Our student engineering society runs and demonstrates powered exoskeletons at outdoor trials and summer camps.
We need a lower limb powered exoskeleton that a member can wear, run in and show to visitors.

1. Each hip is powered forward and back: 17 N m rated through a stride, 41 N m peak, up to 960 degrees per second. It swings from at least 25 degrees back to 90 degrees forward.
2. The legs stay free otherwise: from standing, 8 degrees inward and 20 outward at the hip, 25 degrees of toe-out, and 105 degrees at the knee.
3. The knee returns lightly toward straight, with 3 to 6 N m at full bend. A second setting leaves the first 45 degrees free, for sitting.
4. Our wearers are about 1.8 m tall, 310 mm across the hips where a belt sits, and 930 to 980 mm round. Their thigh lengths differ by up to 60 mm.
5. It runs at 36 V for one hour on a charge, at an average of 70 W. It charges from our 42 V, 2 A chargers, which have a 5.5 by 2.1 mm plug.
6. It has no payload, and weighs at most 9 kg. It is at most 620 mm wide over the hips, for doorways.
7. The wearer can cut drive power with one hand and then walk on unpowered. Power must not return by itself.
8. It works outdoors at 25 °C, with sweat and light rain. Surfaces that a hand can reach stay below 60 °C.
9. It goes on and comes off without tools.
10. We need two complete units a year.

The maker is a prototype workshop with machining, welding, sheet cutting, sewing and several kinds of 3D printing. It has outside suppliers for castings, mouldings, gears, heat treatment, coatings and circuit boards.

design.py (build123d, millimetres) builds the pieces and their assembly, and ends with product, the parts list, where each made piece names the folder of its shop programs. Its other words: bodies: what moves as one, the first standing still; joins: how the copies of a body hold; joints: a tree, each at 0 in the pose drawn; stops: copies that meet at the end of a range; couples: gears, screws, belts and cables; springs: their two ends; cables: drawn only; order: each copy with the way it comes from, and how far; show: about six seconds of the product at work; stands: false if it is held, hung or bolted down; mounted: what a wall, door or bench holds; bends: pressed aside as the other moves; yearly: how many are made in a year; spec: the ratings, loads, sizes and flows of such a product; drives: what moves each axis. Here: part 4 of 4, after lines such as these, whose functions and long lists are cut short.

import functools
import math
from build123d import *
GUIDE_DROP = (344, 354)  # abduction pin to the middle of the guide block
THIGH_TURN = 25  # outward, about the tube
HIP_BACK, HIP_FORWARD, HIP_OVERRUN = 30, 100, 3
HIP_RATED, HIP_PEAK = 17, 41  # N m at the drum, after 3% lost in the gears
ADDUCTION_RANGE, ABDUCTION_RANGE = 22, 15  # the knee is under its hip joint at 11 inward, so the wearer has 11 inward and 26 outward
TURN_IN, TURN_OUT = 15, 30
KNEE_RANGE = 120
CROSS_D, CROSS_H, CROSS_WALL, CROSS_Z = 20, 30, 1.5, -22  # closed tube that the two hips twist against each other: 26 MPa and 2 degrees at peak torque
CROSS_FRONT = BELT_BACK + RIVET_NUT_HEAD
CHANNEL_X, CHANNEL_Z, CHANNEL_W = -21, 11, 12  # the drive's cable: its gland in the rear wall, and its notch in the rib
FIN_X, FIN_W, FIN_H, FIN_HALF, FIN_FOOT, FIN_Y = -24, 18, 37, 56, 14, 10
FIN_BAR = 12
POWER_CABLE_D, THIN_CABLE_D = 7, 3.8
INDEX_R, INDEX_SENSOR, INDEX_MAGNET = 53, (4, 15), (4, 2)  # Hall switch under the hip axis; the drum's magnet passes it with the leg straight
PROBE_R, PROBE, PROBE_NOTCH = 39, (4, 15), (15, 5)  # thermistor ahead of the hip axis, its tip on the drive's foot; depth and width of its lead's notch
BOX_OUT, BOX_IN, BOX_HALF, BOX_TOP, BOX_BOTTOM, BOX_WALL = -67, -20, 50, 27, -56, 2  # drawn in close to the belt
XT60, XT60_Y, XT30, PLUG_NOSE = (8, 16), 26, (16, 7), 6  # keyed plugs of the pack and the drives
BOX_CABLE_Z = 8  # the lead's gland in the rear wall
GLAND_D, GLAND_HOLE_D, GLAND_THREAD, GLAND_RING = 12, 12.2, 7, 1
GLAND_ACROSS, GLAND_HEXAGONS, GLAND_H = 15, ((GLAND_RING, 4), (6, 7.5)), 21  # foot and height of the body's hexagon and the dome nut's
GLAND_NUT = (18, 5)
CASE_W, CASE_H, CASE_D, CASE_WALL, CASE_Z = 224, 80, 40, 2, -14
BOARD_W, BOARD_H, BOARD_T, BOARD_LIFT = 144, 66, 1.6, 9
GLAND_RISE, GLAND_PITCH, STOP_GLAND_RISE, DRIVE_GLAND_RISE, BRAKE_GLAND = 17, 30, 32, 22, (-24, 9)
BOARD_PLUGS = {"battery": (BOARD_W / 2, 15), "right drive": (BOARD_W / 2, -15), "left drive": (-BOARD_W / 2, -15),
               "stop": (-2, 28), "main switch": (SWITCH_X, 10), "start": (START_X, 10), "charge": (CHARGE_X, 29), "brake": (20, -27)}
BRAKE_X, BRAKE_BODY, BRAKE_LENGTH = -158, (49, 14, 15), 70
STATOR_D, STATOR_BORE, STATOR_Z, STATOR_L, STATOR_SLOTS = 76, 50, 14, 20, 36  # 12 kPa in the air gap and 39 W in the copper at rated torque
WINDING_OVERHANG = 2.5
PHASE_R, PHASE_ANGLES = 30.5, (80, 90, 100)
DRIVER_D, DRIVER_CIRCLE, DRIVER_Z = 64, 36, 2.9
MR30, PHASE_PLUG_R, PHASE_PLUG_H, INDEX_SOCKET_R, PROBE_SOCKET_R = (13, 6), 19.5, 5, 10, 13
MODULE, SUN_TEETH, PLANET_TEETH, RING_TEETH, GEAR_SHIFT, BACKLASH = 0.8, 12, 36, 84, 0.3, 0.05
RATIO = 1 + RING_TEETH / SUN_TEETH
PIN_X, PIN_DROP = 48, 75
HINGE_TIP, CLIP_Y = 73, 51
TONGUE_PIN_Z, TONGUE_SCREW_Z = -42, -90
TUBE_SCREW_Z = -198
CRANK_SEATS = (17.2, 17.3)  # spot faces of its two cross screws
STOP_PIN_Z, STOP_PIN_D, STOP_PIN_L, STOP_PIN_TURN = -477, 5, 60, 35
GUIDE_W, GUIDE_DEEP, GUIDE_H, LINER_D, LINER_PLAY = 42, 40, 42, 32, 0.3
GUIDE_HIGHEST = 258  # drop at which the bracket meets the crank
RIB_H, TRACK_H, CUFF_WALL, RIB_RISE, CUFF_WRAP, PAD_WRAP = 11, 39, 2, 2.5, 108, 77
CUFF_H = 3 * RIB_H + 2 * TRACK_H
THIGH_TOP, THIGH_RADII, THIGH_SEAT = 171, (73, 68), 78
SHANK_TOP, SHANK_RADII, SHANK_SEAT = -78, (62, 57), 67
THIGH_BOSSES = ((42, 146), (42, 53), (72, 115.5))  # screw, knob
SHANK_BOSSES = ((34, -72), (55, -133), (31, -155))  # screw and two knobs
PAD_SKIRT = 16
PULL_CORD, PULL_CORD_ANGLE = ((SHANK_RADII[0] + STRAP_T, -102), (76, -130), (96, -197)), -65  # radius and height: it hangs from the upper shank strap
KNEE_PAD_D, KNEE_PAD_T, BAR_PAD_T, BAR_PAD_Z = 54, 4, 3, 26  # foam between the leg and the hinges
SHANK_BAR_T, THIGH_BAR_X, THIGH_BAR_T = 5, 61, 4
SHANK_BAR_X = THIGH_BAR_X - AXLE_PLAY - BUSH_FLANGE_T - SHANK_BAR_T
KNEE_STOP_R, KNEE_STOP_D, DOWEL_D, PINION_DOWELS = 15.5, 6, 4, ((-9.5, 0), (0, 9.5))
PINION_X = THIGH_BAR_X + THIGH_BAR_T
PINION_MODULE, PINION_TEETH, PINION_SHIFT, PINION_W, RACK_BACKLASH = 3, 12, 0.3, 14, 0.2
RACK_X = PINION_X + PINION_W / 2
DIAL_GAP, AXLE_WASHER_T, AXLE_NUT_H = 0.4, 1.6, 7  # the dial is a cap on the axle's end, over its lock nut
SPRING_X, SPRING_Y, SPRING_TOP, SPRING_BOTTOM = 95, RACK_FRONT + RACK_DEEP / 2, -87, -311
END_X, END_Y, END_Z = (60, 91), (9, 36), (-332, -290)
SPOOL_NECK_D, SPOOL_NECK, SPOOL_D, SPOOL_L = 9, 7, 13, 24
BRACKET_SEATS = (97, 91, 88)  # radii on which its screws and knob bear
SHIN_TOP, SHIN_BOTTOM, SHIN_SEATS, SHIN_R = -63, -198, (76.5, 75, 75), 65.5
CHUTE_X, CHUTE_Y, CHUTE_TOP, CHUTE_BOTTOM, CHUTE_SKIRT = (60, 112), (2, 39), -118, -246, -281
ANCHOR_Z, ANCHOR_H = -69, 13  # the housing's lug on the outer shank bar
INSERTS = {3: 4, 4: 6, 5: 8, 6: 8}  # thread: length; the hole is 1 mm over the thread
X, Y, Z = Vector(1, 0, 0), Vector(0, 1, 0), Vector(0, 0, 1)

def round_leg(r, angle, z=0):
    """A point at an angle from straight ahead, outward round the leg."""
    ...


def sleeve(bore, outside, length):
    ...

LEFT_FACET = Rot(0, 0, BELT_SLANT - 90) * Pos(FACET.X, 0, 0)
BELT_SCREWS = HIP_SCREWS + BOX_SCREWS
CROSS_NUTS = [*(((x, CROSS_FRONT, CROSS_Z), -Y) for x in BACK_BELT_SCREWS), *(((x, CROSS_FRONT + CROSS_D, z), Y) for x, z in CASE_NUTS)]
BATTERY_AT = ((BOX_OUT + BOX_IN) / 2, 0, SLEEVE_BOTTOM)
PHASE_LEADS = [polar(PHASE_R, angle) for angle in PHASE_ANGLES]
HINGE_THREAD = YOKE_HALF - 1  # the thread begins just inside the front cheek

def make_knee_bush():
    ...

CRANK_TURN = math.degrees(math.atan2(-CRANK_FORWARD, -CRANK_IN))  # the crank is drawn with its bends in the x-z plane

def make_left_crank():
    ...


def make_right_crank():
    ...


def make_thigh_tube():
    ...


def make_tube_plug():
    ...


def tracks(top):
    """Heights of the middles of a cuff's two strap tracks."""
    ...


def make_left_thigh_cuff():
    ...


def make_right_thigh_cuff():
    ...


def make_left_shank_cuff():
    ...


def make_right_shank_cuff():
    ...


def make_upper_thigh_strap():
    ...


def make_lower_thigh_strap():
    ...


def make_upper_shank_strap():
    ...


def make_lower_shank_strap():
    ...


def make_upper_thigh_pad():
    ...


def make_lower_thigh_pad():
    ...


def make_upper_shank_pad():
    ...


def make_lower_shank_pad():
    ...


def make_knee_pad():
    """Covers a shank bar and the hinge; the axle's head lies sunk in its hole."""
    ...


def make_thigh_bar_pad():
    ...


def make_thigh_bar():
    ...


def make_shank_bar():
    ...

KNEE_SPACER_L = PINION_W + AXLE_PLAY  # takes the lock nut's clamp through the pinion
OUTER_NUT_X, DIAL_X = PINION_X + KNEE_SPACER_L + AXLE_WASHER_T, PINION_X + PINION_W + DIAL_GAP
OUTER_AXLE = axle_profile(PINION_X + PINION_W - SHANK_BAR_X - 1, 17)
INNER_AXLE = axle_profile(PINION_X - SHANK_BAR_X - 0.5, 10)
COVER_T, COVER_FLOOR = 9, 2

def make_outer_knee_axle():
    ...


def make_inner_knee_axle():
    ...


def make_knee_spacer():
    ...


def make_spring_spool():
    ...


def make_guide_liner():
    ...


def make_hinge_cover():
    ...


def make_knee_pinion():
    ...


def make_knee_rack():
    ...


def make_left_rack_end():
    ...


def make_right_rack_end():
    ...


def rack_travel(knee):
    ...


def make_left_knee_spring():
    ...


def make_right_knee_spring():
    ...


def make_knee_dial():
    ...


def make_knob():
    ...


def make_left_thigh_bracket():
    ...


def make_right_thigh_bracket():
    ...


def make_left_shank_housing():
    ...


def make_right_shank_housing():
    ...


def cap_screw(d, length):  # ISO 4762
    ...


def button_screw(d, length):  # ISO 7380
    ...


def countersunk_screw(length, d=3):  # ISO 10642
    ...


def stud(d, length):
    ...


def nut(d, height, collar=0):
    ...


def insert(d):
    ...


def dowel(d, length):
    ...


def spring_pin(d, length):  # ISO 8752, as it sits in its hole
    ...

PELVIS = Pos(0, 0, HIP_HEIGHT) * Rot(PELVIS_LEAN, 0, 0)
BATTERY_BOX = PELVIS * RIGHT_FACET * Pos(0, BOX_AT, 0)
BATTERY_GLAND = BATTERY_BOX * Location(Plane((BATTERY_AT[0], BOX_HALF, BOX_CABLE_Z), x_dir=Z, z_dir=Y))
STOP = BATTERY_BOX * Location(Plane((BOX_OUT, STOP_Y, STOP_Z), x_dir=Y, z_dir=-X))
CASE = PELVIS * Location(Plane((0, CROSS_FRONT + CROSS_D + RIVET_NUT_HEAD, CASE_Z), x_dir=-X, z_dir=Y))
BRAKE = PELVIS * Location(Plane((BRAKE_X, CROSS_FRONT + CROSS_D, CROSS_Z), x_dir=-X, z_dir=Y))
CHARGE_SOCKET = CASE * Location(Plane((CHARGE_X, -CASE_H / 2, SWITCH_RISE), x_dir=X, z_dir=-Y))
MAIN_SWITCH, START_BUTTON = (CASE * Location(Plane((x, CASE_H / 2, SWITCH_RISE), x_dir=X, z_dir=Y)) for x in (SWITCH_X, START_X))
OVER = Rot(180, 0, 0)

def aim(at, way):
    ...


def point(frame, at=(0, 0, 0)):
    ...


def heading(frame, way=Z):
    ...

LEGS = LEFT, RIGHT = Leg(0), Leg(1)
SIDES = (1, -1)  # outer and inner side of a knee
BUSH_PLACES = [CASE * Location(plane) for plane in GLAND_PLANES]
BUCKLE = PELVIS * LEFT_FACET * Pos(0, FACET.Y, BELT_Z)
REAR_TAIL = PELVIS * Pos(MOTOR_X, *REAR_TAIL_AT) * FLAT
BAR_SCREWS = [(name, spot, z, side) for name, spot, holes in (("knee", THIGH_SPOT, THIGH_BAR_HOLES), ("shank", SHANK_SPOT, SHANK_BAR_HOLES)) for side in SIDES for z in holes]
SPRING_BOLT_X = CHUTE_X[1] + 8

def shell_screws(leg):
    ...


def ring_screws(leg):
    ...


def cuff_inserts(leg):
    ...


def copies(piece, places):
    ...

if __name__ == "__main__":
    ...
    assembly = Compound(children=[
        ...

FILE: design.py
        LEFT.link * Rot(0, 0, CRANK_TURN) * make_left_crank(),  # Left crank-1
        RIGHT.link * Rot(0, 0, -CRANK_TURN) * make_right_crank(),  # Right crank-1
        *copies(button_screw(4, 40), [p for g in LEGS for p in (g.link * aim((0, -CRANK_SEATS[0], TONGUE_SCREW_Z), -Y), g.at(g.tube, (CRANK_SEATS[1], 0, TUBE_SCREW_Z), X))]),  # Crank screw
        *copies(nut(4, 3.2, 1.8), [p for g in LEGS for p in (g.link * aim((0, CRANK_SEATS[0], TONGUE_SCREW_Z), Y), g.at(g.tube, (-CRANK_SEATS[1], 0, TUBE_SCREW_Z), -X))]),  # Crank nut
        *copies(make_thigh_tube(), [g.tube for g in LEGS]),  # Thigh tube
        *copies(make_tube_plug(), [g.plug for g in LEGS]),  # Tube plug
        *copies(spring_pin(STOP_PIN_D, STOP_PIN_L), [g.at(g.plug, (-STOP_PIN_L / 2 - 5, 0, STOP_PIN_Z), -X) for g in LEGS]),  # Slide stop pin
        # Thighs
        LEFT.knee * make_left_thigh_bracket(),  # Left thigh bracket-1
        RIGHT.knee * make_right_thigh_bracket(),  # Right thigh bracket-1
        *copies(make_guide_liner(), [g.guide for g in LEGS]),  # Guide liner
        LEFT.knee * make_left_thigh_cuff(),  # Left thigh cuff-1
        RIGHT.knee * make_right_thigh_cuff(),  # Right thigh cuff-1
        *copies(make_upper_thigh_strap(), [g.knee * Pos(0, 0, tracks(THIGH_TOP)[0]) * g.flip for g in LEGS]),  # Upper thigh strap
        *copies(make_lower_thigh_strap(), [g.knee * Pos(0, 0, tracks(THIGH_TOP)[1]) * g.flip for g in LEGS]),  # Lower thigh strap
        *copies(make_upper_thigh_pad(), [g.knee * Pos(0, 0, THIGH_TOP - RIB_H - TRACK_H) for g in LEGS]),  # Upper thigh pad
        *copies(make_lower_thigh_pad(), [g.knee * Pos(0, 0, THIGH_TOP - CUFF_H - PAD_SKIRT) for g in LEGS]),  # Lower thigh pad
        *copies(button_screw(4, 25), [g.on_cuff(g.knee, THIGH_BOSSES[0], BRACKET_SEATS[0]) for g in LEGS]),  # Bracket screw
        *copies(button_screw(4, 16), [g.on_cuff(g.knee, THIGH_BOSSES[2], BRACKET_SEATS[2]) for g in LEGS]),  # Bracket side screw
        *copies(insert(4), [p for g in LEGS for p in cuff_inserts(g)]),  # Cuff insert
        *copies(make_knob(), [p for g in LEGS for p in g.knobs()]),  # Knob
        *copies(insert(4), [p * OVER for g in LEGS for p in g.knobs()]),  # Knob insert
        *copies(stud(4, 25), [g.knobs()[0] * Pos(0, 0, INSERTS[4]) for g in LEGS]),  # Thigh knob stud
        *copies(stud(4, 20), [p * Pos(0, 0, INSERTS[4]) for g in LEGS for p in g.knobs()[1:]]),  # Shank knob stud
        # Knees
        *copies(make_thigh_bar(), [g.flat(g.knee, side * THIGH_BAR_X, side * THIGH_BAR_T) for g in LEGS for side in SIDES]),  # Thigh bar
        *copies(make_shank_bar(), [g.facing(g.shank, SHANK_BAR_X, side) for g in LEGS for side in SIDES]),  # Shank bar
        *copies(make_thigh_bar_pad(), [g.facing(g.knee, THIGH_BAR_X - BAR_PAD_T, side) for g in LEGS for side in SIDES]),  # Thigh bar pad
        *copies(make_knee_pad(), [g.facing(g.shank, SHANK_BAR_X - KNEE_PAD_T, side) for g in LEGS for side in SIDES]),  # Knee pad
        *copies(button_screw(4, 10), [g.at(getattr(g, name), (side * spot, 0, z), side * X) for g in LEGS for name, spot, z, side in BAR_SCREWS]),  # Bar screw
        *copies(make_knee_bush(), [g.facing(g.shank, SHANK_BAR_X + SHANK_BAR_T, side) for g in LEGS for side in SIDES]),  # Knee bush
        *copies(make_knee_spacer(), [g.facing(g.knee, PINION_X, 1) for g in LEGS]),  # Knee spacer
        *copies(dowel(KNEE_STOP_D, 10), [g.facing(g.shank, SHANK_BAR_X - 0.3, side) * Pos(0, -KNEE_STOP_R) for g in LEGS for side in SIDES]),  # Knee stop pin
        *copies(make_outer_knee_axle(), [g.at(g.knee, (SHANK_BAR_X, 0, 0), X) for g in LEGS]),  # Outer knee axle
        *copies(make_inner_knee_axle(), [g.at(g.knee, (-SHANK_BAR_X, 0, 0), -X) for g in LEGS]),  # Inner knee axle
        *copies(make_hinge_cover(), [g.knee * Location(Plane(g.out((-PINION_X, 0, 0)), x_dir=-g.hand * Y, z_dir=g.out(-X))) for g in LEGS]),  # Hinge cover
        *copies(nut(6, 5.2, 1.8), [p for g in LEGS for p in (g.facing(g.knee, OUTER_NUT_X, 1), g.facing(g.knee, PINION_X + COVER_FLOOR, -1))]),  # Axle nut
        *copies(sleeve(6.4, 18, AXLE_WASHER_T), [g.facing(g.knee, PINION_X + KNEE_SPACER_L, 1) for g in LEGS]),  # Axle washer
        *copies(make_knee_pinion(), [g.flat(g.knee, PINION_X, PINION_W) for g in LEGS]),  # Knee pinion
        *copies(dowel(DOWEL_D, 16), [g.at(g.knee, (THIGH_BAR_X + 0.3, y, z), X) for g in LEGS for y, z in PINION_DOWELS]),  # Pinion dowel
        *copies(make_knee_dial(), [g.facing(g.knee, DIAL_X, 1) for g in LEGS]),  # Knee dial
        *copies(insert(6), [g.at(g.knee, (OUTER_NUT_X + AXLE_NUT_H, 0, 0), -X) for g in LEGS]),  # Dial insert
        # Shanks
        LEFT.shank * make_left_shank_cuff(),  # Left shank cuff-1
        RIGHT.shank * make_right_shank_cuff(),  # Right shank cuff-1
        *copies(make_upper_shank_strap(), [g.shank * Pos(0, 0, tracks(SHANK_TOP)[0]) * g.flip for g in LEGS]),  # Upper shank strap
        *copies(make_lower_shank_strap(), [g.shank * Pos(0, 0, tracks(SHANK_TOP)[1]) * g.flip for g in LEGS]),  # Lower shank strap
        *copies(make_upper_shank_pad(), [g.shank * Pos(0, 0, SHANK_TOP - RIB_H - TRACK_H) for g in LEGS]),  # Upper shank pad
        *copies(make_lower_shank_pad(), [g.shank * Pos(0, 0, SHANK_TOP - CUFF_H - PAD_SKIRT) for g in LEGS]),  # Lower shank pad
        LEFT.shank * make_left_shank_housing(),  # Left shank housing-1
        RIGHT.shank * make_right_shank_housing(),  # Right shank housing-1
        *copies(button_screw(4, 16), [g.on_cuff(g.shank, SHANK_BOSSES[0], SHIN_SEATS[0]) for g in LEGS]),  # Housing screw
        *copies(insert(4), [g.at(g.shank, (SHANK_BAR_X + SHANK_BAR_T, 0, ANCHOR_Z), -X) for g in LEGS]),  # Anchor insert
        *copies(countersunk_screw(12, 4), [g.at(g.shank, (SHANK_BAR_X, 0, ANCHOR_Z), -X) for g in LEGS]),  # Anchor screw
        *copies(make_knee_rack(), [g.rack * Pos(g.hand * RACK_X, 0, 0) for g in LEGS]),  # Knee rack
        LEFT.rack * make_left_rack_end(),  # Left rack end-1
        RIGHT.rack * make_right_rack_end(),  # Right rack end-1
        *copies(insert(6), [g.at(g.rack, (END_X[1], SPRING_Y, SPRING_BOTTOM), X) for g in LEGS]),  # Rack end insert
        *copies(make_spring_spool(), [g.at(g.rack, (END_X[1], SPRING_Y, SPRING_BOTTOM), X) for g in LEGS]),  # Spring spool
        *copies(cap_screw(6, 55), [g.at(g.rack, (END_X[1] + SPOOL_L, SPRING_Y, SPRING_BOTTOM), X) for g in LEGS]),  # Lower spring bolt
        *copies(cap_screw(6, 40), [g.at(g.shank, (SPRING_BOLT_X, SPRING_Y, SPRING_TOP), X) for g in LEGS]),  # Upper spring bolt
        *copies(insert(6), [g.at(g.shank, (CHUTE_X[1], SPRING_Y, SPRING_TOP), X) for g in LEGS]),  # Spring bolt insert
        *copies(nut(6, 3.2), [g.at(g.shank, (CHUTE_X[1], SPRING_Y, SPRING_TOP), X) for g in LEGS]),  # Spring bolt nut
        LEFT.shank * Pos(SPRING_X, SPRING_Y, SPRING_TOP) * make_left_knee_spring(),  # Left knee spring-1
        RIGHT.shank * Pos(-SPRING_X, SPRING_Y, SPRING_TOP) * make_right_knee_spring(),  # Right knee spring-1
    ])


# ======== The product

RED, BLACK, GREY, WEBBING = "#e01828 plastic", "#2b2c30 plastic", "#74777c plastic", "#1c1d20 fabric"
ANODISED, STEEL = "#17181c anodised", "zinc steel"


def made(material, finish, *names, **more):
    return {name: {"folder": name.lower().replace(" ", "_"), "material": material, "finish": finish, **more} for name in names}


def handed(*names):
    return [f"{side} {name}" for name in names for side in ("Left", "Right")]


def standard(what, *names, **more):
    return {name: {"bought": what, **more} for name in names}


def unit(what, material, finish, grams, **more):
    return {"bought": what, "material": material, "finish": finish, "grams": grams, **more}


def thread(d, pitch, start, end, male=False):
    return {"male": male, "d": d, "pitch": pitch, "from": list(start), "to": list(end)}


MOTOR = "frameless outer-rotor brushless motor, stator 76 x 20, 36 slots, 21 pole pairs, 36 V, 2.2 N m rated, 5.3 N m peak, with thermistor"
OUTPUT_BEARING = "thin section bearing 50 x 66 x 8, four-point, 5 kN, greased, rubber seals on both sides"
NEEDLE_BEARING = "drawn cup needle bearing HK0608, 6 x 10 x 8"
CAM_BUCKLE = "sprung cam buckle for 38 mm webbing, acetal, low profile, 450 N"
CABLE_GLAND = "nylon cable gland M12 x 1.5 with its locknut, for 3.5 to 7 mm cable, IP68"
PUSH_BUTTON = "panel push button 7 mm, normally open, 48 V 0.5 A"
STOP_BUTTON = "emergency stop button 22 mm, 38 mm head, twist release, 2 NC"

pieces = {
    **made("fabric", "#17181a fabric", "Belt"),
    **made("foam", "#a9a8a2 foam", "Belt pad"),

    **made("foam", "#18181c foam", "Upper thigh pad", "Lower thigh pad", "Upper shank pad", "Lower shank pad", "Knee pad", "Thigh bar pad", "Battery cushion"),
    **made("rubber", "black rubber", "Hip bumper"),  # polyurethane of 90 Shore A
    **made("fabric", WEBBING, "Belt strap", "Buckle strap", "Hanging strap", "Short strap"),
    **made("fabric", "#2e3035 fabric", "Upper thigh strap", "Lower thigh strap", "Upper shank strap", "Lower shank strap", flexible=True),
    **made("aluminium 5052-H32", ANODISED, "Frame plate"),
    **made("aluminium 5052-H32", "aluminium", "Grease shield"),
    **made("ASA", RED, *handed("hip housing")),  # they lie on the drives' warm plates
    **made("PETG", RED, *handed("rack end"), "Splash cover", "Hip fin", "Battery box", "Battery lid", "Controller box", "Controller lid", "Knee dial", "Knob"),
    **made("PA12", BLACK, *handed("drum", "thigh bracket", "shank housing"), "Yoke", "Tube plug", "Hinge cover", "Strap keeper"),
    **made("PA12", RED, *handed("crank")),
    **made("PA12", GREY, *handed("thigh cuff", "shank cuff")),
    **made("PETG", "#cdd6d8 plastic", "Window pane"),  # clear sheet
    **made("FR4", "green plastic", "Controller board"),
    **made("aluminium 6061-T6", ANODISED, "Frame tube", "Frame arm", "Stator carrier", "Gear housing", "Thigh tube", "Knee rack", "Spring spool"),
    **made("aluminium 6061-T6", "aluminium", "Bearing spacer", "Magnet holder", "Bearing retainer", "Output flange", "Hip stop"),
    **made("aluminium 6063-T6", "#d81828 anodised", "Tongue"),
    **made("aluminium 7075-T6", "aluminium", "Rotor hub", "Planet carrier", "Drum sleeve"),
    **made("aluminium 7075-T6", ANODISED, "Thigh bar", "Shank bar"),
    **made("alloy steel 42CrMo4", "ground steel", "Sun gear", "Planet gear", "Ring gear"),
    **made("bearing steel 100Cr6", "ground steel", "Planet pin"),
    **made("stainless steel 303", "stainless steel", "Knee spacer", "Hinge pin", "Outer knee axle", "Inner knee axle"),
    **made("acetal (POM)", "black plastic", "Guide liner", "Knee pinion"),
    "Hip motor stator": unit(MOTOR, "copper", "copper", 295),
    "Hip motor rotor": unit(MOTOR, "steel", "blackened steel", 120),
    "Motor driver board": unit("FOC servo driver board 10 to 60 V, 30 A peak, CAN, with 14-bit magnetic encoder, index input and two thermistor inputs, varnished", "FR4", "green plastic", 20),
    "Drive plug": unit("XT30 (2+2) right-angle power and CAN plug, 30 A peak", "pa6", "yellow plastic", 4),
    "Output bearing outer ring": unit(OUTPUT_BEARING, "bearing steel", "ground steel", 29.2),
    "Output bearing inner ring": unit(OUTPUT_BEARING, "bearing steel", "ground steel", 25.4),
    "Output bearing balls": unit(OUTPUT_BEARING, "steel balls in a brass cage", "brass", 7.8),
    "Needle bearing cup": unit(NEEDLE_BEARING, "case-hardened sheet steel", "bright steel", 1.16),
    "Needle bearing needles": unit(NEEDLE_BEARING, "bearing steel 100Cr6 needles in a steel cage", "bright steel", 0.95),
    "Planet shim": unit("shim ring 6 x 12 x 0.5, steel, DIN 988", "steel", "bright steel", 0.33),
    "Phase plug": unit("MR30 three-pole motor plug, 30 A peak", "pa6", "yellow plastic", 1.5),
    "Index sensor": unit("Hall switch in a smooth barrel 4 x 15, 5 V, with lead and keyed plug", "stainless steel", "stainless steel", 2),
    "Case thermistor": unit("NTC thermistor probe 10k in a smooth barrel 4 x 15, with lead and keyed plug", "stainless steel", "stainless steel", 2),
    "Brake resistor": unit("aluminium-housed wirewound resistor 10 ohm, 50 W, 250 W for 5 s", "aluminium", "#c9a23c anodised", 32),
    "Resistor rivet": unit("blind rivet 3.2 x 8, dome, aluminium, grip 3.5 to 5", "aluminium", "aluminium", 0.4, set=True),
    "Rivet nut": unit("blind rivet nut M4, flat head, sheet 0.5-3, steel", "zinc steel", STEEL, 1.38, threads=[thread(4, 0.7, (0, 0, -5.5), (0, 0, -10))]),
    "Foot sleeve": unit("aluminium round spacer M4 x 5, plain, outside 8", "aluminium", "aluminium", 0.48),
    "Knee bush": unit("flanged plain bush 10 x 12 x 6, flange 18, plastic", "filled pa6 with solid lubricant", "dark grey plastic", 0.5),
    **{name: unit("large or penny washer ISO7093 M4, 12 x 1, zinc steel", "steel", STEEL, 0.77) for name in ("Foot washer", "Back washer")},
    "Axle washer": unit("large or penny washer ISO7093 M6, 18 x 1.6, zinc steel", "steel", STEEL, 2.8),
    "Encoder magnet": unit("diametral neodymium magnet 6 x 2.5", "neodymium", "nickel", 0.5),
    "Buckle frame": unit(CAM_BUCKLE, "acetal", "black plastic", 3),
    "Buckle cam": unit(CAM_BUCKLE, "acetal", "black plastic", 7),
    "Hinge bush": unit("flanged plain bush 10 x 12 x 10, flange 18, plastic", "filled pa6 with solid lubricant", "dark grey plastic", 0.7),
    "R-clip": unit("R-clip 2 mm, for 8 to 10 mm pin, DIN11024, zinc-plated", "spring steel", STEEL, 2.39, flexible=True),
    **{name: unit("extension spring 3 x 20, 28 coils, 5.9 N/mm, one long hook", "spring steel", STEEL, 95) for name in handed("knee spring")},
    "Battery": unit("lithium-ion battery 10S1P 36 V 2.5 Ah 90 Wh, 30 A, with protection board and thermistor", "lithium-ion cells", "white plastic", 490),
    "Battery plug": unit("XT60 right-angle battery plug, 60 A", "pa6", "yellow plastic", 7),
    "Emergency stop button body": unit(STOP_BUTTON, "zinc", "chrome", 22, threads=[thread(22, 1.5, (0, 0, -13), (0, 0, -0.5), True)]),
    "Emergency stop button collar": unit(STOP_BUTTON, "pa6", "#e6d22e plastic", 4),
    "Emergency stop button head": unit(STOP_BUTTON, "pa6", "red plastic", 10),
    "Emergency stop button nut": unit(STOP_BUTTON, "pa6", "black plastic", 2, threads=[thread(22, 1.5, (0, 0, 0), (0, 0, 6))]),
    "Emergency stop button contacts": unit(STOP_BUTTON, "pa6", "black plastic", 24),
    "Main switch": unit("splash-proof rocker switch 19 x 13, 48 V 3 A", "pa6", "black plastic", 4),
    "Start button": unit(PUSH_BUTTON, "pa6", "green plastic", 3, threads=[thread(7, 0.75, (0, 0, -CASE_WALL), (0, 0, 3), True)]),
    "Start button nut": unit(PUSH_BUTTON, "brass", "nickel", 0.7, threads=[thread(7, 0.75, (0, 0, 0), (0, 0, 1.8))]),
    "Cable gland": unit(CABLE_GLAND, "pa6", "black plastic", 3.9, threads=[thread(GLAND_D, 1.5, (0, 0, 0), (0, 0, -GLAND_THREAD), True)]),
    "Gland nut": unit(CABLE_GLAND, "pa6", "black plastic", 1, threads=[thread(GLAND_D, 1.5, (0, 0, 0), (0, 0, GLAND_NUT[1]))]),
    "Cable tie": unit("cable tie 3.6 x 140, nylon, 180 N", "pa6", "black plastic", 0.71, flexible=True),
    "Power cable bush": unit("strain relief bushing, hole 12.7 x 11.4, round cord 7.2", "pa6", "black plastic", 1.61),
    **{name: unit("strain relief bushing, hole 8 x 7.3, round cord 3.8", "pa6", "black plastic", 0.54) for name in ("Stop cable bush", "Brake cable bush")},
    "Sun spring pin": unit("slotted spring pin ISO 8752 2 x 12, heavy duty, 2.82 kN", "spring steel", "oiled spring steel", 0.2),
    "Tongue spring pin": unit("slotted spring pin ISO 8752 5 x 40, heavy duty, 17.54 kN", "spring steel", "oiled spring steel", 3.687),
    "Slide stop pin": unit("slotted spring pin ISO 8752 5 x 60, heavy duty, 17.54 kN", "spring steel", STEEL, 5.6),
    **{name: unit(f"socket cap screw M6 x {length}, threaded to the head, class 8.8", "steel", "blackened steel", grams, threads=[thread(6, 1, (0, 0, 0), (0, 0, -length), True)])
       for name, length, grams in (("Upper spring bolt", 40, 10), ("Lower spring bolt", 55, 13))},
    "Belt washer": unit("large or penny washer ISO7093 M5, 15 x 1, zinc steel", "steel", STEEL, 1.2),
    **standard("BEARING 6800", "Rotor bearing outer ring", "Rotor bearing inner ring"),
    **standard("JACK 5.5x2.1", "Charging socket"),
    **standard("ISO4035 M8x1", "Charging socket nut"),
    **standard("MAGNET 4x2", "Index magnet"),
    **standard("RIVET 4x5", "Strap rivet", finish=STEEL),
    **standard("INSERT M3x4", "Battery lid insert", "Box insert"),
    **standard("INSERT M4x6", "Fin insert", "Cuff insert", "Knob insert", "Anchor insert"),
    **standard("INSERT M5x8", "Belt insert"),
    **standard("INSERT M6x8", "Dial insert", "Rack end insert", "Spring bolt insert"),
    **standard("ISO7380 M3x6", "Board screw", "Lid screw"),
    **standard("ISO7380 M3x8", "Battery lid screw"),
    **standard("ISO7380 M4x10", "Fin screw", "Bar screw"),
    **standard("ISO7380 M4x16", "Box screw", "Back screw", "Strap screw", "Bracket side screw"),
    **standard("ISO7380 M4x16", "Housing screw", finish=STEEL),
    **standard("ISO7380 M4x25", "Bracket screw", finish=STEEL),
    **standard("ISO7380 M4x40", "Crank screw", finish=STEEL),
    **standard("ISO7380 M5x12", "Belt screw"),
    **standard("ISO10642 M3x8", "Retainer screw"),
    **standard("ISO10642 M3x12", "Hip stop screw"),
    **standard("ISO10642 M4x12", "Anchor screw"),
    **standard("ISO10642 M3x10", "Shell screw", "Flange screw"),
    **standard("ISO4762 M2.5x10", "Driver screw"),
    **standard("ISO4762 M4x16", "Drum screw", finish=STEEL),
    **standard("ISO4762 M4x20", "Foot screw", finish=STEEL),
    **standard("ISO4026 M4x6", "Ring set screw"),
    **standard("ROD M4x20", "Shank knob stud"),
    **standard("ROD M4x25", "Thigh knob stud"),
    **standard("ISO10511 M4", "Crank nut", "Strap nut"),
    **standard("ISO7040 M6", "Axle nut"),
    **standard("ISO7040 M10", "Hinge nut", finish=STEEL),
    **standard("ISO4035 M6", "Spring bolt nut"),
    **standard("ISO7089 M10", "Hinge washer"),
    **standard("ISO2338 5x10", "Foot dowel"),
    **standard("ISO2338 6x10", "Knee stop pin"),
    **standard("ISO2338 4x16", "Pinion dowel"),
}
pieces["Hinge pin"]["threads"] = [thread(10, 1.5, (0, 0, HINGE_THREAD), (0, 0, HINGE_TIP), True)]
for name, profile in (("Outer knee axle", OUTER_AXLE), ("Inner knee axle", INNER_AXLE)):
    pieces[name]["threads"] = [thread(6, 1, (0, 0, profile[-4][1]), (0, 0, profile[-1][1]), True)]


def numbers(piece, count, first=1):
    return [f"{piece}-{first + k}" for k in range(count)]


def put(names, frame=None, way=Z, travel=40, **more):
    """A step of the order; the piece comes from the given way in that frame."""
    names = [names] if isinstance(names, str) else names
    return {"put": names, **({"from": heading(frame, way), "travel": travel} if frame is not None else {}), **more}


def one_by_one(names, places, travel=20):
    return [put(name, place, Z, travel) for name, place in zip(names, places)]


def group(name, steps, frame=None, way=Z, travel=80):
    """Built aside, then put in."""
    return [{"group": name, "steps": steps}, put("@" + name, frame, way, travel)]


def drive_steps(g):
    d, one, some = g.drive, g.copy, g.copies
    bearings = list(zip(some("Rotor bearing outer ring", 2), some("Rotor bearing inner ring", 2)))
    # The hub's back lies on a ring anvil, and each bearing is pressed on by its inner ring; the finished rotor then slides into its bonded seat without force
    rotor = [put(one("Rotor hub")), put(one("Sun gear"), d), put(one("Sun spring pin"), g.rotor, X, 50),
             put(list(bearings[1]), d, -Z), put(one("Bearing spacer"), d, -Z), put(list(bearings[0]), d, -Z), put(one("Hip motor rotor"), d, -Z)]
    carrier = [put(one("Planet carrier"))]
    for k, (planet, cup, needles, pin, shim) in enumerate(zip(*(some(name, 3) for name in ("Planet gear", "Needle bearing cup", "Needle bearing needles", "Planet pin", "Planet shim")))):
        carrier += group(f"{g.name} planet {k + 1}", [put(planet), put([cup, needles], d, -Z), put(pin, d, -Z), put(shim, d)], d, -Z)
    # The gears get 6 g of lithium complex EP2 grease before the shield closes them in
    gearbox = [put(one("Gear housing")), put(one("Ring gear"), d, -Z, 60), *one_by_one(some("Ring set screw", 3), ring_screws(g)),
               put([one("Output bearing outer ring"), one("Output bearing balls"), one("Output bearing inner ring")], d),
               put(one("Bearing retainer"), d), put(some("Retainer screw", 3), d), put(one("Hip stop"), d), put(some("Hip stop screw", 3), d), put(some("Hip bumper", 2), d),
               *group(f"{g.name} carrier", carrier, d, -Z), put(one("Output flange"), d), put(some("Flange screw", 3), d), put(one("Grease shield"), d, -Z, 60)]
    return [put(one("Stator carrier")), put(some("Foot dowel", 2), d, -Z),
            put(one("Hip motor stator"), d), *group(f"{g.name} rotor", rotor, d), put(one("Magnet holder"), d, -Z), put(one("Encoder magnet"), d, -Z),
            put(one("Motor driver board"), d, -Z), put(some("Driver screw", 4), d, -Z), put(one("Phase plug"), d, -Z),
            *group(f"{g.name} gearbox", gearbox, d), *one_by_one(some("Shell screw", 6), shell_screws(g))]


def hip_steps(g):
    d, one, some = g.drive, g.copy, g.copies
    housing = [put(g.own("hip housing")), put(some("Belt insert", 4), d, -Z), put(some("Fin insert", 2), PELVIS), put(some("Foot sleeve", 6), d),
               put(one("Index sensor"), path=[heading(g.hip, g.out(way)) for way in (-14 * X, 8 * Z, -30 * X)]), put(one("Case thermistor"), d, -Z, 50),
               put(one("Gland nut"), d, -Z), put(one("Cable gland"), g.gland)]
    return [*group(f"{g.name} drive", drive_steps(g), d), *group(f"{g.name} hip housing", housing, d, -Z, 60), put(some("Foot washer", 6), d, -Z, 50), put(some("Foot screw", 6), d, -Z, 70),
            put(one("Drive plug"), d, -Z, 50), put(one("Splash cover"), d, -Z), put(one("Hip fin"), PELVIS), put(some("Fin screw", 2), PELVIS)]


def link_steps(g):
    one, some, outward = g.copy, g.copies, g.out(X)
    bushes, washers, screws, nuts = some("Hinge bush", 2), some("Hinge washer", 2), some("Crank screw", 2), some("Crank nut", 2)
    drum = [put(g.own("drum")), put(bushes[0], g.lug, -Y), put(bushes[1], g.lug, Y), put(one("Index magnet"), g.drive, -Z), put(some("Drum sleeve", 6), g.drive)]
    link = [put(one("Yoke")), put(one("Tongue"), g.link, -Z), put(one("Tongue spring pin"), g.link, -outward, 50), put(g.own("crank"), g.link, -Z, 60),
            put(screws[0], g.link, -Y, 50), put(nuts[0], g.link, Y), put(one("Thigh tube"), g.link, -Z, 60),
            put(screws[1], g.link, outward, 50), put(nuts[1], g.link, -outward), put(one("Tube plug"), g.link, -Z)]
    return [*group(f"{g.name} drum", drum, g.drive, Z, 90), put(some("Drum screw", 6), g.drive), *group(f"{g.name} link", link, g.link, -Z, 60),
            put(one("Hinge pin"), g.link, Y, 140), put(washers[1], g.link, Y), put(one("R-clip"), g.link, outward, 40), put(washers[0], g.link, -Y), put(one("Hinge nut"), g.link, -Y)]


def brace_steps(g):
    one, some, outward, knee = g.copy, g.copies, g.out(X), g.knee
    inserts, places, bar_screws = some("Cuff insert", 6), cuff_inserts(g), some("Bar screw", 8)
    hinges = []
    for k, (way, axle) in enumerate(((outward, "Outer knee axle"), (-outward, "Inner knee axle"))):
        hinges.append([put(some("Shank bar", 2)[k]), put(some("Knee bush", 2)[k], knee, way), put(some("Knee stop pin", 2)[k], knee, way), put(one(axle), knee, -way, 50),
                       put(some("Thigh bar", 2)[k], knee, way)])
    hinges[0] += [put(some("Pinion dowel", 2), knee, outward), put(one("Knee spacer"), knee, outward), put(one("Knee pinion"), knee, outward),
                  put(one("Axle washer"), knee, outward), put(some("Axle nut", 2)[0], knee, outward)]
    hinges[1] += [put(one("Hinge cover"), knee, -outward), put(some("Axle nut", 2)[1], knee, -outward)]
    shank_cuff = [put(g.own("shank cuff")), *one_by_one(inserts[3:], places[3:])]
    bracket = [put(g.own("thigh bracket")), put(one("Guide liner"), g.guide, Z, 110)]
    housing = [put(g.own("shank housing")), put(one("Spring bolt insert"), g.shank, outward), put(one("Anchor insert"), g.shank, -outward)]
    steps = [put(g.own("thigh cuff")), *one_by_one(inserts[:3], places[:3]),
             *group(f"{g.name} outer hinge", hinges[0], knee, -Z, 80), put(bar_screws[:2], knee, outward),
             *group(f"{g.name} inner hinge", hinges[1], knee, -Z, 80), put(bar_screws[2:4], knee, -outward),
             *group(f"{g.name} shank cuff", shank_cuff, g.shank, -Z, 80), put(bar_screws[4:6], knee, outward), put(bar_screws[6:], knee, -outward),
             put(one("Upper thigh pad"), knee, Z, 70), put(one("Lower thigh pad"), knee, Y, 10), put(one("Upper shank pad"), g.shank, Y, 10), put(one("Lower shank pad"), g.shank, -Z, 70),
             *(put(one(f"{row} {limb} strap"), in_place="wound") for limb in ("thigh", "shank") for row in ("Upper", "Lower")),
             *group(f"{g.name} thigh bracket", bracket, g.knobs()[0], Z, 40),
             put(one("Bracket screw"), places[0]), put(one("Bracket side screw"), places[2]),
             *group(f"{g.name} dial", [put(one("Knee dial")), put(one("Dial insert"), knee, -outward)], knee, outward),
             *group(f"{g.name} shank housing", housing, places[3], Z, 40), put(one("Housing screw"), places[3]), put(one("Anchor screw"), g.shank, -outward, 20),
             *(put(some(pad, 2)[k], knee, -side * outward, 12) for pad in ("Thigh bar pad", "Knee pad") for k, side in enumerate(SIDES))]
    for k, (knob, stud_name, place) in enumerate(zip(some("Knob", 3), [one("Thigh knob stud"), *some("Shank knob stud", 2)], g.knobs())):
        steps += group(f"{g.name} knob {k + 1}", [put(knob), put(some("Knob insert", 3)[k], place, -Z), put(stud_name, place, -Z)], place, Z, 30)
    end = [put(g.own("rack end")), put(one("Rack end insert"), g.rack, outward)]
    return steps + [put(one("Knee rack"), g.rack, -Z, 380), *group(f"{g.name} rack end", end, g.rack, -Z, 50), put(g.own("knee spring"), g.shank, -Z, 220),
                    put(one("Spring bolt nut"), g.shank, outward), put(one("Upper spring bolt"), g.shank, outward, 50),
                    put(one("Spring spool"), g.rack, outward), put(one("Lower spring bolt"), g.rack, outward, 60)]


STOP_PARTS = [f"Emergency stop button {part}-1" for part in ("body", "collar", "head", "nut", "contacts")]
CABLE_BUSHES = [*numbers("Power cable bush", 3), "Stop cable bush-1", "Brake cable bush-1"]
controller = [put("Controller box-1"), put(numbers("Box insert", 8), CASE, Z, 50)]
battery_box = [put("Battery box-1"), put("Window pane-1", BATTERY_BOX, -Y), put(numbers("Belt insert", 4, 9), BATTERY_BOX, X), put(numbers("Battery lid insert", 2), BATTERY_BOX, -Z),
               put("Gland nut-3", BATTERY_BOX, -Z, 110), put("Cable gland-3", BATTERY_GLAND),
               put(STOP_PARTS[:3], STOP), put(STOP_PARTS[3], STOP, -Z, 14), put(STOP_PARTS[4], STOP, -Y), put("Battery cushion-1", BATTERY_BOX, -Z, 110),
               put("Battery plug-1", BATTERY_BOX, -Z, 110), put("Battery-1", BATTERY_BOX, -Z, 110),
               put("Battery lid-1", path=[heading(BATTERY_BOX, way) for way in (-X * (BOX_WALL + 0.5), -Z * 40)]), put(numbers("Battery lid screw", 2), BATTERY_BOX, -Z)]
# Leads go through the glands and the bushes' holes before their far plugs are soldered on.
order = [put("Frame tube-1"), *(put(g.copy("Frame plate"), g.drive) for g in LEGS), *(put(g.copy("Frame arm"), g.drive, -Z) for g in LEGS),
         put(numbers("Rivet nut", 2), PELVIS, -Y), put(numbers("Rivet nut", 4, 3), PELVIS, Y), put("Brake resistor-1", BRAKE), put(numbers("Resistor rivet", 2), BRAKE),
         *hip_steps(LEFT), *hip_steps(RIGHT), *group("controller", controller, CASE), put(numbers("Box screw", 4), CASE, Z, 50),
         put("Controller board-1", CASE, Z, 50), put(numbers("Board screw", 4), CASE, Z, 50), *one_by_one(CABLE_BUSHES, BUSH_PLACES),
         put("Main switch-1", MAIN_SWITCH), put("Start button-1", START_BUTTON, -Z, 12), put("Start button nut-1", START_BUTTON),
         put("Charging socket-1", CHARGE_SOCKET), put("Charging socket nut-1", CHARGE_SOCKET, -Z, 14), put("Controller lid-1", CASE), put(numbers("Lid screw", 4), CASE),
         put("Hanging strap-1", REAR_TAIL), put("Short strap-1", REAR_TAIL), put("Strap screw-1", REAR_TAIL), put("Strap nut-1", REAR_TAIL, -Z, 15),
         put("Belt-1", in_place="wound"), *group("battery box", battery_box, BATTERY_BOX, -X), put(numbers("Cable tie", 2), in_place="tied")]
for k in range(0, len(BELT_SCREWS), 4):
    order += [put(numbers(piece, 4, k + 1), PELVIS * BELT_SCREWS[k]) for piece in ("Belt washer", "Belt screw")]
order += [put(numbers("Back washer", 2), PELVIS, -Y), put(numbers("Back screw", 2), PELVIS, -Y),
          put("Buckle strap-1", PELVIS, -Y), put(["Buckle frame-1", "Buckle cam-1"], BUCKLE, X), put("Belt strap-1", in_place="threaded"),
          put("Strap keeper-1", PELVIS * LEFT_FACET, X), put(numbers("Strap rivet", 2), PELVIS * LEFT_FACET, X), put("Belt pad-1", in_place="wound")]

bodies = {"waist": ["Frame tube-1"], "stop head": [STOP_PARTS[2]]}
joints = [{"name": "stop button", "type": "slide", "on": "waist", "moves": "stop head", "at": point(STOP), "axis": heading(STOP, -Z), "range": [0, 5], "holds_by": [STOP_PARTS[2], STOP_PARTS[0]]}]
joins = [["Belt pad-1", "Belt-1", "glue"], ["Belt strap-1", "Belt-1", "sew"],  # at the left hip only; its free end is pinched by the buckle's cam
         ["Buckle strap-1", "Belt-1", "sew"],  # to the belt's right end
         *([name, "Frame tube-1", "weld"] for name in numbers("Frame plate", 2)),  # TIG, all round on the inner side
         *([g.copy("Frame arm"), other, "weld"] for g in LEGS for other in (g.copy("Frame plate"), "Frame tube-1")),  # TIG, along both edges and round its rear end
         *([name, "Frame tube-1", "crimp"] for name in numbers("Rivet nut", len(CROSS_NUTS))),
         ["Buckle strap-1", "Buckle frame-1", "sew"],
         *([name, RIGHT.copy("Hip fin"), "tie"] for name in numbers("Cable tie", 2)),
         ["Window pane-1", "Battery box-1", "glue"],  # all round, against rain
         ["Battery cushion-1", "Battery box-1", "glue"], ["Battery plug-1", "Battery box-1", "glue"],
         ["Battery plug-1", "Battery-1", "press"],  # the plugs hold by their sprung contacts and pull apart by hand
         *([name, "Controller box-1", "snap"] for name in ("Main switch-1", *CABLE_BUSHES)),
         # Every brass insert is knurled and melted into its hole
         *([name, "Controller box-1", "press"] for name in numbers("Box insert", 8)),
         *([name, "Battery box-1", "press"] for name in numbers("Battery lid insert", 2) + numbers("Belt insert", 4, 9))]
stops, couples, springs, drives = [], [], [], []
WORN = {"holds_by": "load"}
bends = [["Hanging strap-1", "Left crank-1"], ["Belt strap-1", "Right thigh cuff-1"]]

for g in LEGS:
    one, some, n = g.copy, g.copies, g.name
    order += [*link_steps(g), *group(f"{n} brace", brace_steps(g), g.tube, -Z, 190), put(one("Slide stop pin"), g.plug, g.out(-X), 60)]
    planets, cups, needles = some("Planet gear", 3), some("Needle bearing cup", 3), some("Needle bearing needles", 3)
    inserts, knobs, knob_inserts, studs = some("Cuff insert", 6), some("Knob", 3), some("Knob insert", 3), [one("Thigh knob stud"), *some("Shank knob stud", 2)]
    every = lambda *names: [one(name) for name in names]
    bodies |= {
        f"{n} rotor": [*every("Rotor hub", "Hip motor rotor", "Sun gear", "Sun spring pin", "Bearing spacer", "Magnet holder", "Encoder magnet"), *some("Rotor bearing inner ring", 2)],
        f"{n} drum": [g.own("drum"), *every("Planet carrier", "Index magnet", "Output flange", "Output bearing inner ring"),
                      one("Output bearing balls"),  # they go round at half the drum's speed
                      *some("Planet pin", 3), *some("Planet shim", 3), *some("Flange screw", 3), *some("Drum sleeve", 6), *some("Drum screw", 6), *some("Hinge bush", 2)],
        **{f"{n} planet {k + 1}": [planets[k], cups[k], needles[k]] for k in range(3)},
        f"{n} link": [g.own("crank"), *every("Yoke", "Hinge pin", "Hinge nut", "R-clip", "Tongue", "Tongue spring pin", "Thigh tube", "Tube plug", "Slide stop pin"),
                      *some("Hinge washer", 2), *some("Crank screw", 2), *some("Crank nut", 2)],
        f"{n} thigh": [g.own("thigh cuff"), g.own("thigh bracket"), *inserts[:3], knobs[0], knob_inserts[0], studs[0], *some("Bar screw", 8)[:4],
                       *every("Guide liner", "Upper thigh strap", "Lower thigh strap", "Upper thigh pad", "Lower thigh pad", "Bracket screw", "Bracket side screw"),
                       *every("Outer knee axle", "Inner knee axle", "Hinge cover", "Axle washer", "Knee spacer", "Knee pinion", "Knee dial", "Dial insert"),
                       *some("Thigh bar", 2), *some("Thigh bar pad", 2), *some("Axle nut", 2), *some("Pinion dowel", 2)],
        f"{n} shank": [g.own("shank cuff"), g.own("shank housing"), g.own("knee spring"), *inserts[3:], *knobs[1:], *knob_inserts[1:], *studs[1:], *some("Bar screw", 8)[4:],
                       *every("Upper shank strap", "Lower shank strap", "Upper shank pad", "Lower shank pad", "Housing screw", "Anchor insert", "Anchor screw"),
                       *every("Upper spring bolt", "Spring bolt insert", "Spring bolt nut"),
                       *some("Shank bar", 2), *some("Knee pad", 2), *some("Knee bush", 2), *some("Knee stop pin", 2)],
        f"{n} rack": [g.own("rack end"), *every("Knee rack", "Rack end insert", "Spring spool", "Lower spring bolt")]}

    flexing = heading(PELVIS, -X)
    sideways = [-ADDUCTION_RANGE - g.abduction, ABDUCTION_RANGE - g.abduction]
    sliding = [GUIDE_DROP[g.index] + GUIDE_H / 2 + STOP_PIN_Z + STOP_PIN_D / 2, GUIDE_DROP[g.index] - GUIDE_HIGHEST]
    turning = sorted(g.hand * (a - THIGH_TURN) for a in (-TURN_IN, TURN_OUT))
    bending = [-g.bend, KNEE_RANGE - g.bend]
    joints += [
        {"name": f"{n} hip", "type": "hinge", "on": "waist", "moves": f"{n} drum", "at": point(g.hip), "axis": flexing, "range": [-HIP_BACK - g.flexion, HIP_FORWARD - g.flexion]},
        {"name": f"{n} rotor", "type": "hinge", "on": "waist", "moves": f"{n} rotor", "at": point(g.hip), "axis": flexing},
        *({"name": f"{n} planet {k + 1}", "type": "hinge", "on": f"{n} drum", "moves": f"{n} planet {k + 1}", "at": point(place), "axis": flexing} for k, place in enumerate(g.planets)),
        {"name": f"{n} abduction", "type": "hinge", "on": f"{n} drum", "moves": f"{n} link", "at": point(g.lug), "axis": heading(g.lug, -g.hand * Y), "range": sideways, **WORN},
        {"name": f"{n} guide", "type": "turn-slide", "on": f"{n} link", "moves": f"{n} thigh", "at": point(g.guide), "axis": heading(g.guide),
         "range": {"slide": sliding, "turn": turning}, **WORN},  # the turn has no stop: the wearer's hip limits it
        {"name": f"{n} knee", "type": "hinge", "on": f"{n} thigh", "moves": f"{n} shank", "at": point(g.knee), "axis": heading(g.knee, X), "range": bending, **WORN,
         "after": {f"{n} guide.turn": -g.hand * THIGH_TURN}},
        {"name": f"{n} rack", "type": "slide", "on": f"{n} shank", "moves": f"{n} rack", "at": point(g.rack, g.out((RACK_X, SPRING_Y, SHIN_TOP))), "axis": heading(g.shank, -Z),
         "range": [rack_travel(a) for a in bending]}]
    stops += [*({"joint": f"{n} abduction", "at": a, "between": [one("Yoke"), g.own("drum")]} for a in sideways),
              *({"joint": f"{n} knee", "at": a, "between": [some("Knee stop pin", 2)[0], some("Thigh bar", 2)[0]]} for a in bending),
              {"joint": f"{n} guide.slide", "at": sliding[0], "between": [one("Guide liner"), one("Slide stop pin")]},
              {"joint": f"{n} guide.slide", "at": sliding[1], "between": [g.own("thigh bracket"), g.own("crank")]}]
    couples += [*({"follows": f"{n} planet {k + 1}", "drive": f"{n} hip", "ratio": -RING_TEETH / PLANET_TEETH, "between": [planet, one("Ring gear")], "planet": True} for k, planet in enumerate(planets)),
                {"follows": f"{n} rotor", "drive": f"{n} hip", "ratio": RATIO, "between": [one("Sun gear"), planets[0]], "planet": True},
                {"follows": f"{n} rack", "drive": f"{n} knee", "ratio": rack_travel(1), "between": [one("Knee rack"), one("Knee pinion")]}]
    springs += [{"copy": g.own("knee spring"), "from": [f"{n} shank", point(g.shank, g.out((SPRING_X, SPRING_Y, SPRING_TOP)))],
                 "to": [f"{n} rack", point(g.rack, g.out((SPRING_X, SPRING_Y, SPRING_BOTTOM)))]}]
    drives += [{"joint": f"{n} hip", "by": every("Hip motor stator", "Hip motor rotor"), "rated": HIP_RATED, "peak": HIP_PEAK, "speed": 960, "brake": False}]
    bends += [[one("Upper shank strap"), one("Lower thigh strap")]]  # calf and thigh press the straps together at full bend

    pressed = {
        g.own("hip housing"): [*some("Belt insert", 4), *some("Fin insert", 2)],
        one("Stator carrier"): some("Foot dowel", 2),
        one("Rotor hub"): [*some("Rotor bearing inner ring", 2), one("Sun spring pin")],
        one("Gear housing"): every("Output bearing outer ring"),
        one("Planet carrier"): [*some("Planet pin", 3), one("Output bearing inner ring")],
        one("Motor driver board"): every("Drive plug", "Phase plug"),  # held by their sprung contacts
        g.own("drum"): [*some("Hinge bush", 2), *some("Planet pin", 3)],
        one("Yoke"): every("Tongue spring pin"),
        one("Tube plug"): every("Slide stop pin"),
        g.own("thigh cuff"): inserts[:3],
        g.own("shank cuff"): inserts[3:],
        some("Thigh bar", 2)[0]: some("Pinion dowel", 2),
        one("Knee dial"): every("Dial insert"),
        g.own("shank housing"): every("Spring bolt insert", "Anchor insert"),
        g.own("rack end"): every("Rack end insert"),
        **{outer: [inner] for outer, inner in zip(planets + knobs, cups + knob_inserts)},
        **{bar: [bush, pin] for bar, bush, pin in zip(some("Shank bar", 2), some("Knee bush", 2), some("Knee stop pin", 2))}}
    joins += [[name, host, "press"] for host, names in pressed.items() for name in names]
    bonded = (("Hip motor stator", "Stator carrier"), ("Hip motor rotor", "Rotor hub"), ("Ring gear", "Gear housing"),
              ("Magnet holder", "Rotor hub"), ("Encoder magnet", "Magnet holder"), ("Tube plug", "Thigh tube"), ("Sun gear", "Rotor hub"), ("Grease shield", "Gear housing"))
    joins += [[one(a), one(b), "glue"] for a, b in bonded] + [[one("Guide liner"), g.own("thigh bracket"), "snap"]]
    joins += [[ring, one("Stator carrier"), "glue"] for ring in some("Rotor bearing outer ring", 2)]
    # Epoxy fills the link's three sockets, so that the reversing torque finds no play: 2 MPa in the bond at its peak
    joins += [[one("Tongue"), one("Yoke"), "glue"], [one("Tongue"), g.own("crank"), "glue"], [one("Thigh tube"), g.own("crank"), "glue"]]
    joins += [[name, g.own("hip housing"), "glue"] for name in (*every("Index sensor", "Case thermistor"), *some("Foot sleeve", 6))]
    joins += [[one("Splash cover"), g.own("hip housing"), "glue"]]  # a bead of silicone seals it, and the belt's screws clamp it
    joins += [[name, g.own("drum"), "glue"] for name in some("Drum sleeve", 6)]
    joins += [[one("Index magnet"), g.own("drum"), "glue"], *([pad, one("Hip stop"), "glue"] for pad in some("Hip bumper", 2))]
    joins += [[*pair, "glue"] for pad, bar in (("Knee pad", "Shank bar"), ("Thigh bar pad", "Thigh bar")) for pair in zip(some(pad, 2), some(bar, 2))]
    for limb in ("thigh", "shank"):  # the pads are glued; the straps hold to the cuff, and shut, by hook-and-loop
        joins += [[one(f"{row} {limb} {what}"), g.own(f"{limb} cuff"), "glue"] for row in ("Upper", "Lower") for what in ("pad", "strap")]


def cable(d, finish, *stations):
    """All electric cables stay on the waist; none crosses a moving joint."""
    return {"d": d, "finish": finish, "through": [["waist", point(frame, at), heading(frame, Vector(way).normalized())] for frame, at, way in stations]}


def along_right_fin(d, up):
    """A lead from the battery box to the back lies in the two ties on the fin's bar."""
    return [(RIGHT.fin, ((FIN_W + d) / 2, y, FIN_H - FIN_BAR + up), -Y) for y in (FIN_HALF - 12, 12 - FIN_HALF)]


def drive_cable(g):
    x, y = BOARD_PLUGS[f"{g.name} drive"]
    inward = g.out(X)  # the box's x runs the other way
    return cable(POWER_CABLE_D, "black rubber", (g.hip, g.out((CHANNEL_X, XT30[0] / 2, 0)), Y), *((g.gland, (0, 0, z), Z) for z in (-GLAND_THREAD, GLAND_H)),
                 (PELVIS, g.out((163, CROSS_FRONT + CROSS_D + 18, -9)), g.out((-0.6, 0.5, -0.62))),
                 *((CASE, (-g.hand * (CASE_W / 2 + out), y, DRIVE_GLAND_RISE), inward) for out in THROUGH_BUSH), (CASE, (x, y, PLUG_RISE + 1), inward))


def brake_cables():
    """A two-core cord along the box's lower wall and out through its bush, where it parts into a lead to each tag."""
    (x, y), (gland_y, gland_z), tag = BOARD_PLUGS["brake"], BRAKE_GLAND, BRAKE_LENGTH / 2 - 4
    fork = (BUSH_PLACES[4], (0, 0, THROUGH_BUSH[0]), Z)
    near, far = ((BRAKE, (way * tag, -1, BRAKE_BODY[2] / 2), Y) for way in (-1, 1))
    return [cable(THIN_CABLE_D, "black rubber", (CASE, (x, y, HEADER_TOP + 3), Z), (CASE, (x + 16, y - 6, 36), (1, -0.2, 0)), (CASE, (x + 44, y - 5, 25), (1, 0.25, -0.6)),
                  (CASE, (CASE_W / 2 + THROUGH_BUSH[1], gland_y, gland_z), X), fork),
            cable(1.3, "red rubber", fork, near), cable(1.3, "black rubber", fork, (BRAKE, (tag - 12, CASE_Z + gland_y - CROSS_Z, gland_z), X), far)]


def phase_lead(g, at, colour):
    """From the winding past the driver board's edge, and in a loop to the plug on the board's open face."""
    (x, y), plug = at, DRIVER_Z - 2 * PHASE_PLUG_H
    return cable(1.8, colour, (g.drive, (x, y, STATOR_Z - WINDING_OVERHANG), -Z), (g.drive, (x, y, plug), -Z),
                 (g.drive, (0.9 * x, (y + PHASE_PLUG_R) / 2, plug - 6), -Y), (g.drive, (0.8 * x, PHASE_PLUG_R, plug), Z))


def thermistor_lead(g):
    """Beside the middle phase lead, and on over the plug to its socket."""
    x, low = 1.4, DRIVER_Z - 2 * PHASE_PLUG_H
    return cable(0.8, "white rubber", (g.drive, (0, PHASE_R + 1.1, STATOR_Z - WINDING_OVERHANG), -Z), (g.drive, (0, PHASE_R + 1.1, low), -Z),
                 (g.drive, (x, PHASE_PLUG_R, low - 8.5), -Y), (g.drive, (x, INDEX_SOCKET_R, DRIVER_Z - 4), Z))


def index_lead(g):
    deep = -INDEX_SENSOR[1] - 9
    return cable(2, "grey rubber", (g.hip, g.out((-INDEX_SENSOR[1], 0, -INDEX_R)), g.out(-X)), (g.hip, g.out((deep, 0, 9 - INDEX_R)), Z),
                 (g.hip, g.out((deep, -2, -INDEX_SOCKET_R - 10)), Z), (g.hip, g.out((deep + 10, -2, -INDEX_SOCKET_R)), g.out(X)), (g.hip, g.out((DRIVER_Z - 4, -2, -INDEX_SOCKET_R)), g.out(X)))


def probe_lead(g):
    way = (((-PROBE[1], -PROBE_R), -X), ((-PROBE[1] - 10, -(PROBE_R + PROBE_SOCKET_R) / 2), Y), ((-PROBE[1], -PROBE_SOCKET_R), X), ((DRIVER_Z - 4, -PROBE_SOCKET_R), X))
    return cable(2, "white rubber", *((g.hip, g.out(at), g.out(toward)) for at, toward in way))


def pull_cord(g):
    ways = (round_leg(1, PULL_CORD_ANGLE, -fall).normalized() for fall in (1, 3, 4))
    return {"d": 4, "finish": WEBBING, "through": [[f"{g.name} shank", point(g.shank, g.out(round_leg(r, PULL_CORD_ANGLE, z))), heading(g.shank, g.out(way))] for (r, z), way in zip(PULL_CORD, ways)]}


PLUG_RISE, HEADER_TOP = BOARD_LIFT + BOARD_T + 4, BOARD_LIFT + BOARD_T + 7
THROUGH_BUSH = (8, -11)  # a cable runs straight from outside the wall to inside it

# Rails:
#   36 V battery (30 to 42 V), 30 A peak: pack with protection board, XT60 lead, 30 A blade fuse on the controller board.
#   36 V drive bus, 30 A peak: through three 80 V MOSFETs side by side and then the relay K1, with 660 uF.
#     The MOSFETs conduct only while the stop button's contact is closed and the controller holds ARM high. Either one also drops K1,
#     and the MOSFETs break the current within 0.2 ms, so that K1 opens dry as a second, separate break. A reset or the watchdog lets ARM fall.
#     The precharge lies across K1 only, behind the MOSFETs, and has a switch of its own, which the controller closes for 0.2 s after Start.
#     When the pack refuses the motors' return current, a comparator switches the brake resistor on at 45 V and off at 44 V: 4.5 A, through a 2 A slow fuse and a two-core cord.
#     The controller reads that switch: it holds the resistor's mean load to 15 W, and drops ARM if the switch sticks.
#   36 V switched, 0.3 A: through a 1 A fuse and the main switch; feeds the converter and, through the stop button, the MOSFETs' gate drive and K1's coil.
#   5 V, 0.5 A from the converter, for the brake's comparator; 3.3 V, 0.4 A from its regulator, for the controller, the CAN transceiver and the pelvis's inertial sensor.
#   42 V charge, 2 A: from the socket under the controller box, through a diode and a 3 A fuse.
# Hip motors: each on the driver board in its own foot, by three phase leads and a plug; the board carries the rotor's encoder, and cuts the current back when the winding passes 90 C.
# Case thermistors: each by a two-core lead to its driver board, which cuts the current back so that shell and frame plate stay under 60 C.
#   They shed 0.64 W/K at a walk and 1 W/K at a run; a stride that swings to the rated torque each way loses 20 W, and warms them by 31 K or 20 K.
# Index sensors: each by a three-core lead to its driver board. The rotor's encoder repeats every 45 degrees of hip, so after each start a drive stays limp until its leg has passed the index.
# Driver boards: each by one sleeved cable, 2 x 14 AWG and a twisted CAN pair, from its sockets on the controller board. No holding brakes, no fans.
# Stop button: a four-core cable; its first contact feeds the MOSFETs' gate drive and K1's coil, its second goes to an input.
# Start button: two leads to an input; the drives come back only after it is pressed.
cables = [
    cable(POWER_CABLE_D, "black rubber", (BATTERY_BOX, (BATTERY_AT[0], XT60_Y + XT60[1] / 2, BOX_CABLE_Z), Y), (BATTERY_GLAND, (0, 0, GLAND_H), Z),
          (PELVIS, (-203, -78, 36), (0.05, 0.15, 1)), *along_right_fin(POWER_CABLE_D, POWER_CABLE_D / 2), (PELVIS, (-178, 122, 46), (0.3, 0.6, -0.72)),
          *((BUSH_PLACES[1], (0, 0, out), -Z) for out in THROUGH_BUSH), (CASE, (*BOARD_PLUGS["battery"], PLUG_RISE + 1), -X)),
    cable(THIN_CABLE_D, "black rubber", (STOP, (15, 0, -33), X), (STOP, (30, 0, -33), X), *along_right_fin(THIN_CABLE_D, POWER_CABLE_D + 2), (PELVIS, (-174, 132, 52), (0.3, 0.62, -0.7)),
          *((BUSH_PLACES[3], (0, 0, out), -Z) for out in THROUGH_BUSH), (CASE, (60, 22, 35), -X), (CASE, (14, 28, 34), -X), (CASE, (*BOARD_PLUGS["stop"], HEADER_TOP), -Z)),
    *(drive_cable(g) for g in LEGS), *brake_cables(),
    *(phase_lead(g, at, colour) for g in LEGS for at, colour in zip(PHASE_LEADS, ("yellow rubber", "green rubber", "blue rubber"))),
    *(lead(g) for g in LEGS for lead in (thermistor_lead, index_lead, probe_lead, pull_cord)),
    *(cable(1.3, colour, (frame, (way * apart, 0, -deep), -Z), (CASE, (BOARD_PLUGS[name][0] + way * 1.25, BOARD_PLUGS[name][1], HEADER_TOP), -Z))
      for name, frame, apart, deep, colour in (("main switch", MAIN_SWITCH, 3.5, 17, "red rubber"), ("start", START_BUTTON, 2, 19, "white rubber"),
                                               ("charge", CHARGE_SOCKET, 2, 13, "red rubber")) for way in (-1, 1))]


def stride(left, right):
    """Hip, knee, abduction and slide of the two legs, whose knees point ahead; the angles count from standing straight."""
    return {f"{g.name} {joint}": value - drawn for g, values in zip(LEGS, (left, right))
            for joint, value, drawn in zip(("hip", "knee", "abduction", "guide.slide", "guide.turn"), (*values, 0), (g.flexion, g.bend, g.abduction, 0, g.hand * THIGH_TURN))}


THIGH_FORCE = round(1000 * HIP_PEAK / (PIN_DROP + GUIDE_DROP[0]))  # N with which the thigh answers the peak torque
REACH, LAND, PUSH, SWING = (50, 70, -9, 25), (25, 12, -13, 8), (-8, 25, -8, -5), (10, 90, -6, 5)

product = {
    "name": "Lower limb powered exoskeleton",
    "yearly": 2,
    "pieces": pieces, "bodies": bodies, "joins": joins, "joints": joints, "stops": stops, "couples": couples,
    "springs": springs, "bends": bends, "drives": drives, "cables": cables, "order": order,
    "stands": False, "mounted": ["Belt-1"],  # strapped to the wearer's waist
    "show": [{"move": stride(*legs), "seconds": 0.75} for legs in 2 * ((PUSH, REACH), (SWING, LAND), (REACH, PUSH), (LAND, SWING))],
    "spec": {"grams": 8000, "volts": 36, "watts": 70, "run_hours": 1,
             "loads": [{"on": LEFT.own("thigh cuff"), "newtons": THIGH_FORCE, "way": heading(LEFT.link, Y), "at": point(LEFT.knee, (0, -THIGH_RADII[0], THIGH_TOP - CUFF_H / 2))},
                       {"joint": "right hip", "newton_metres": HIP_PEAK}]},
}
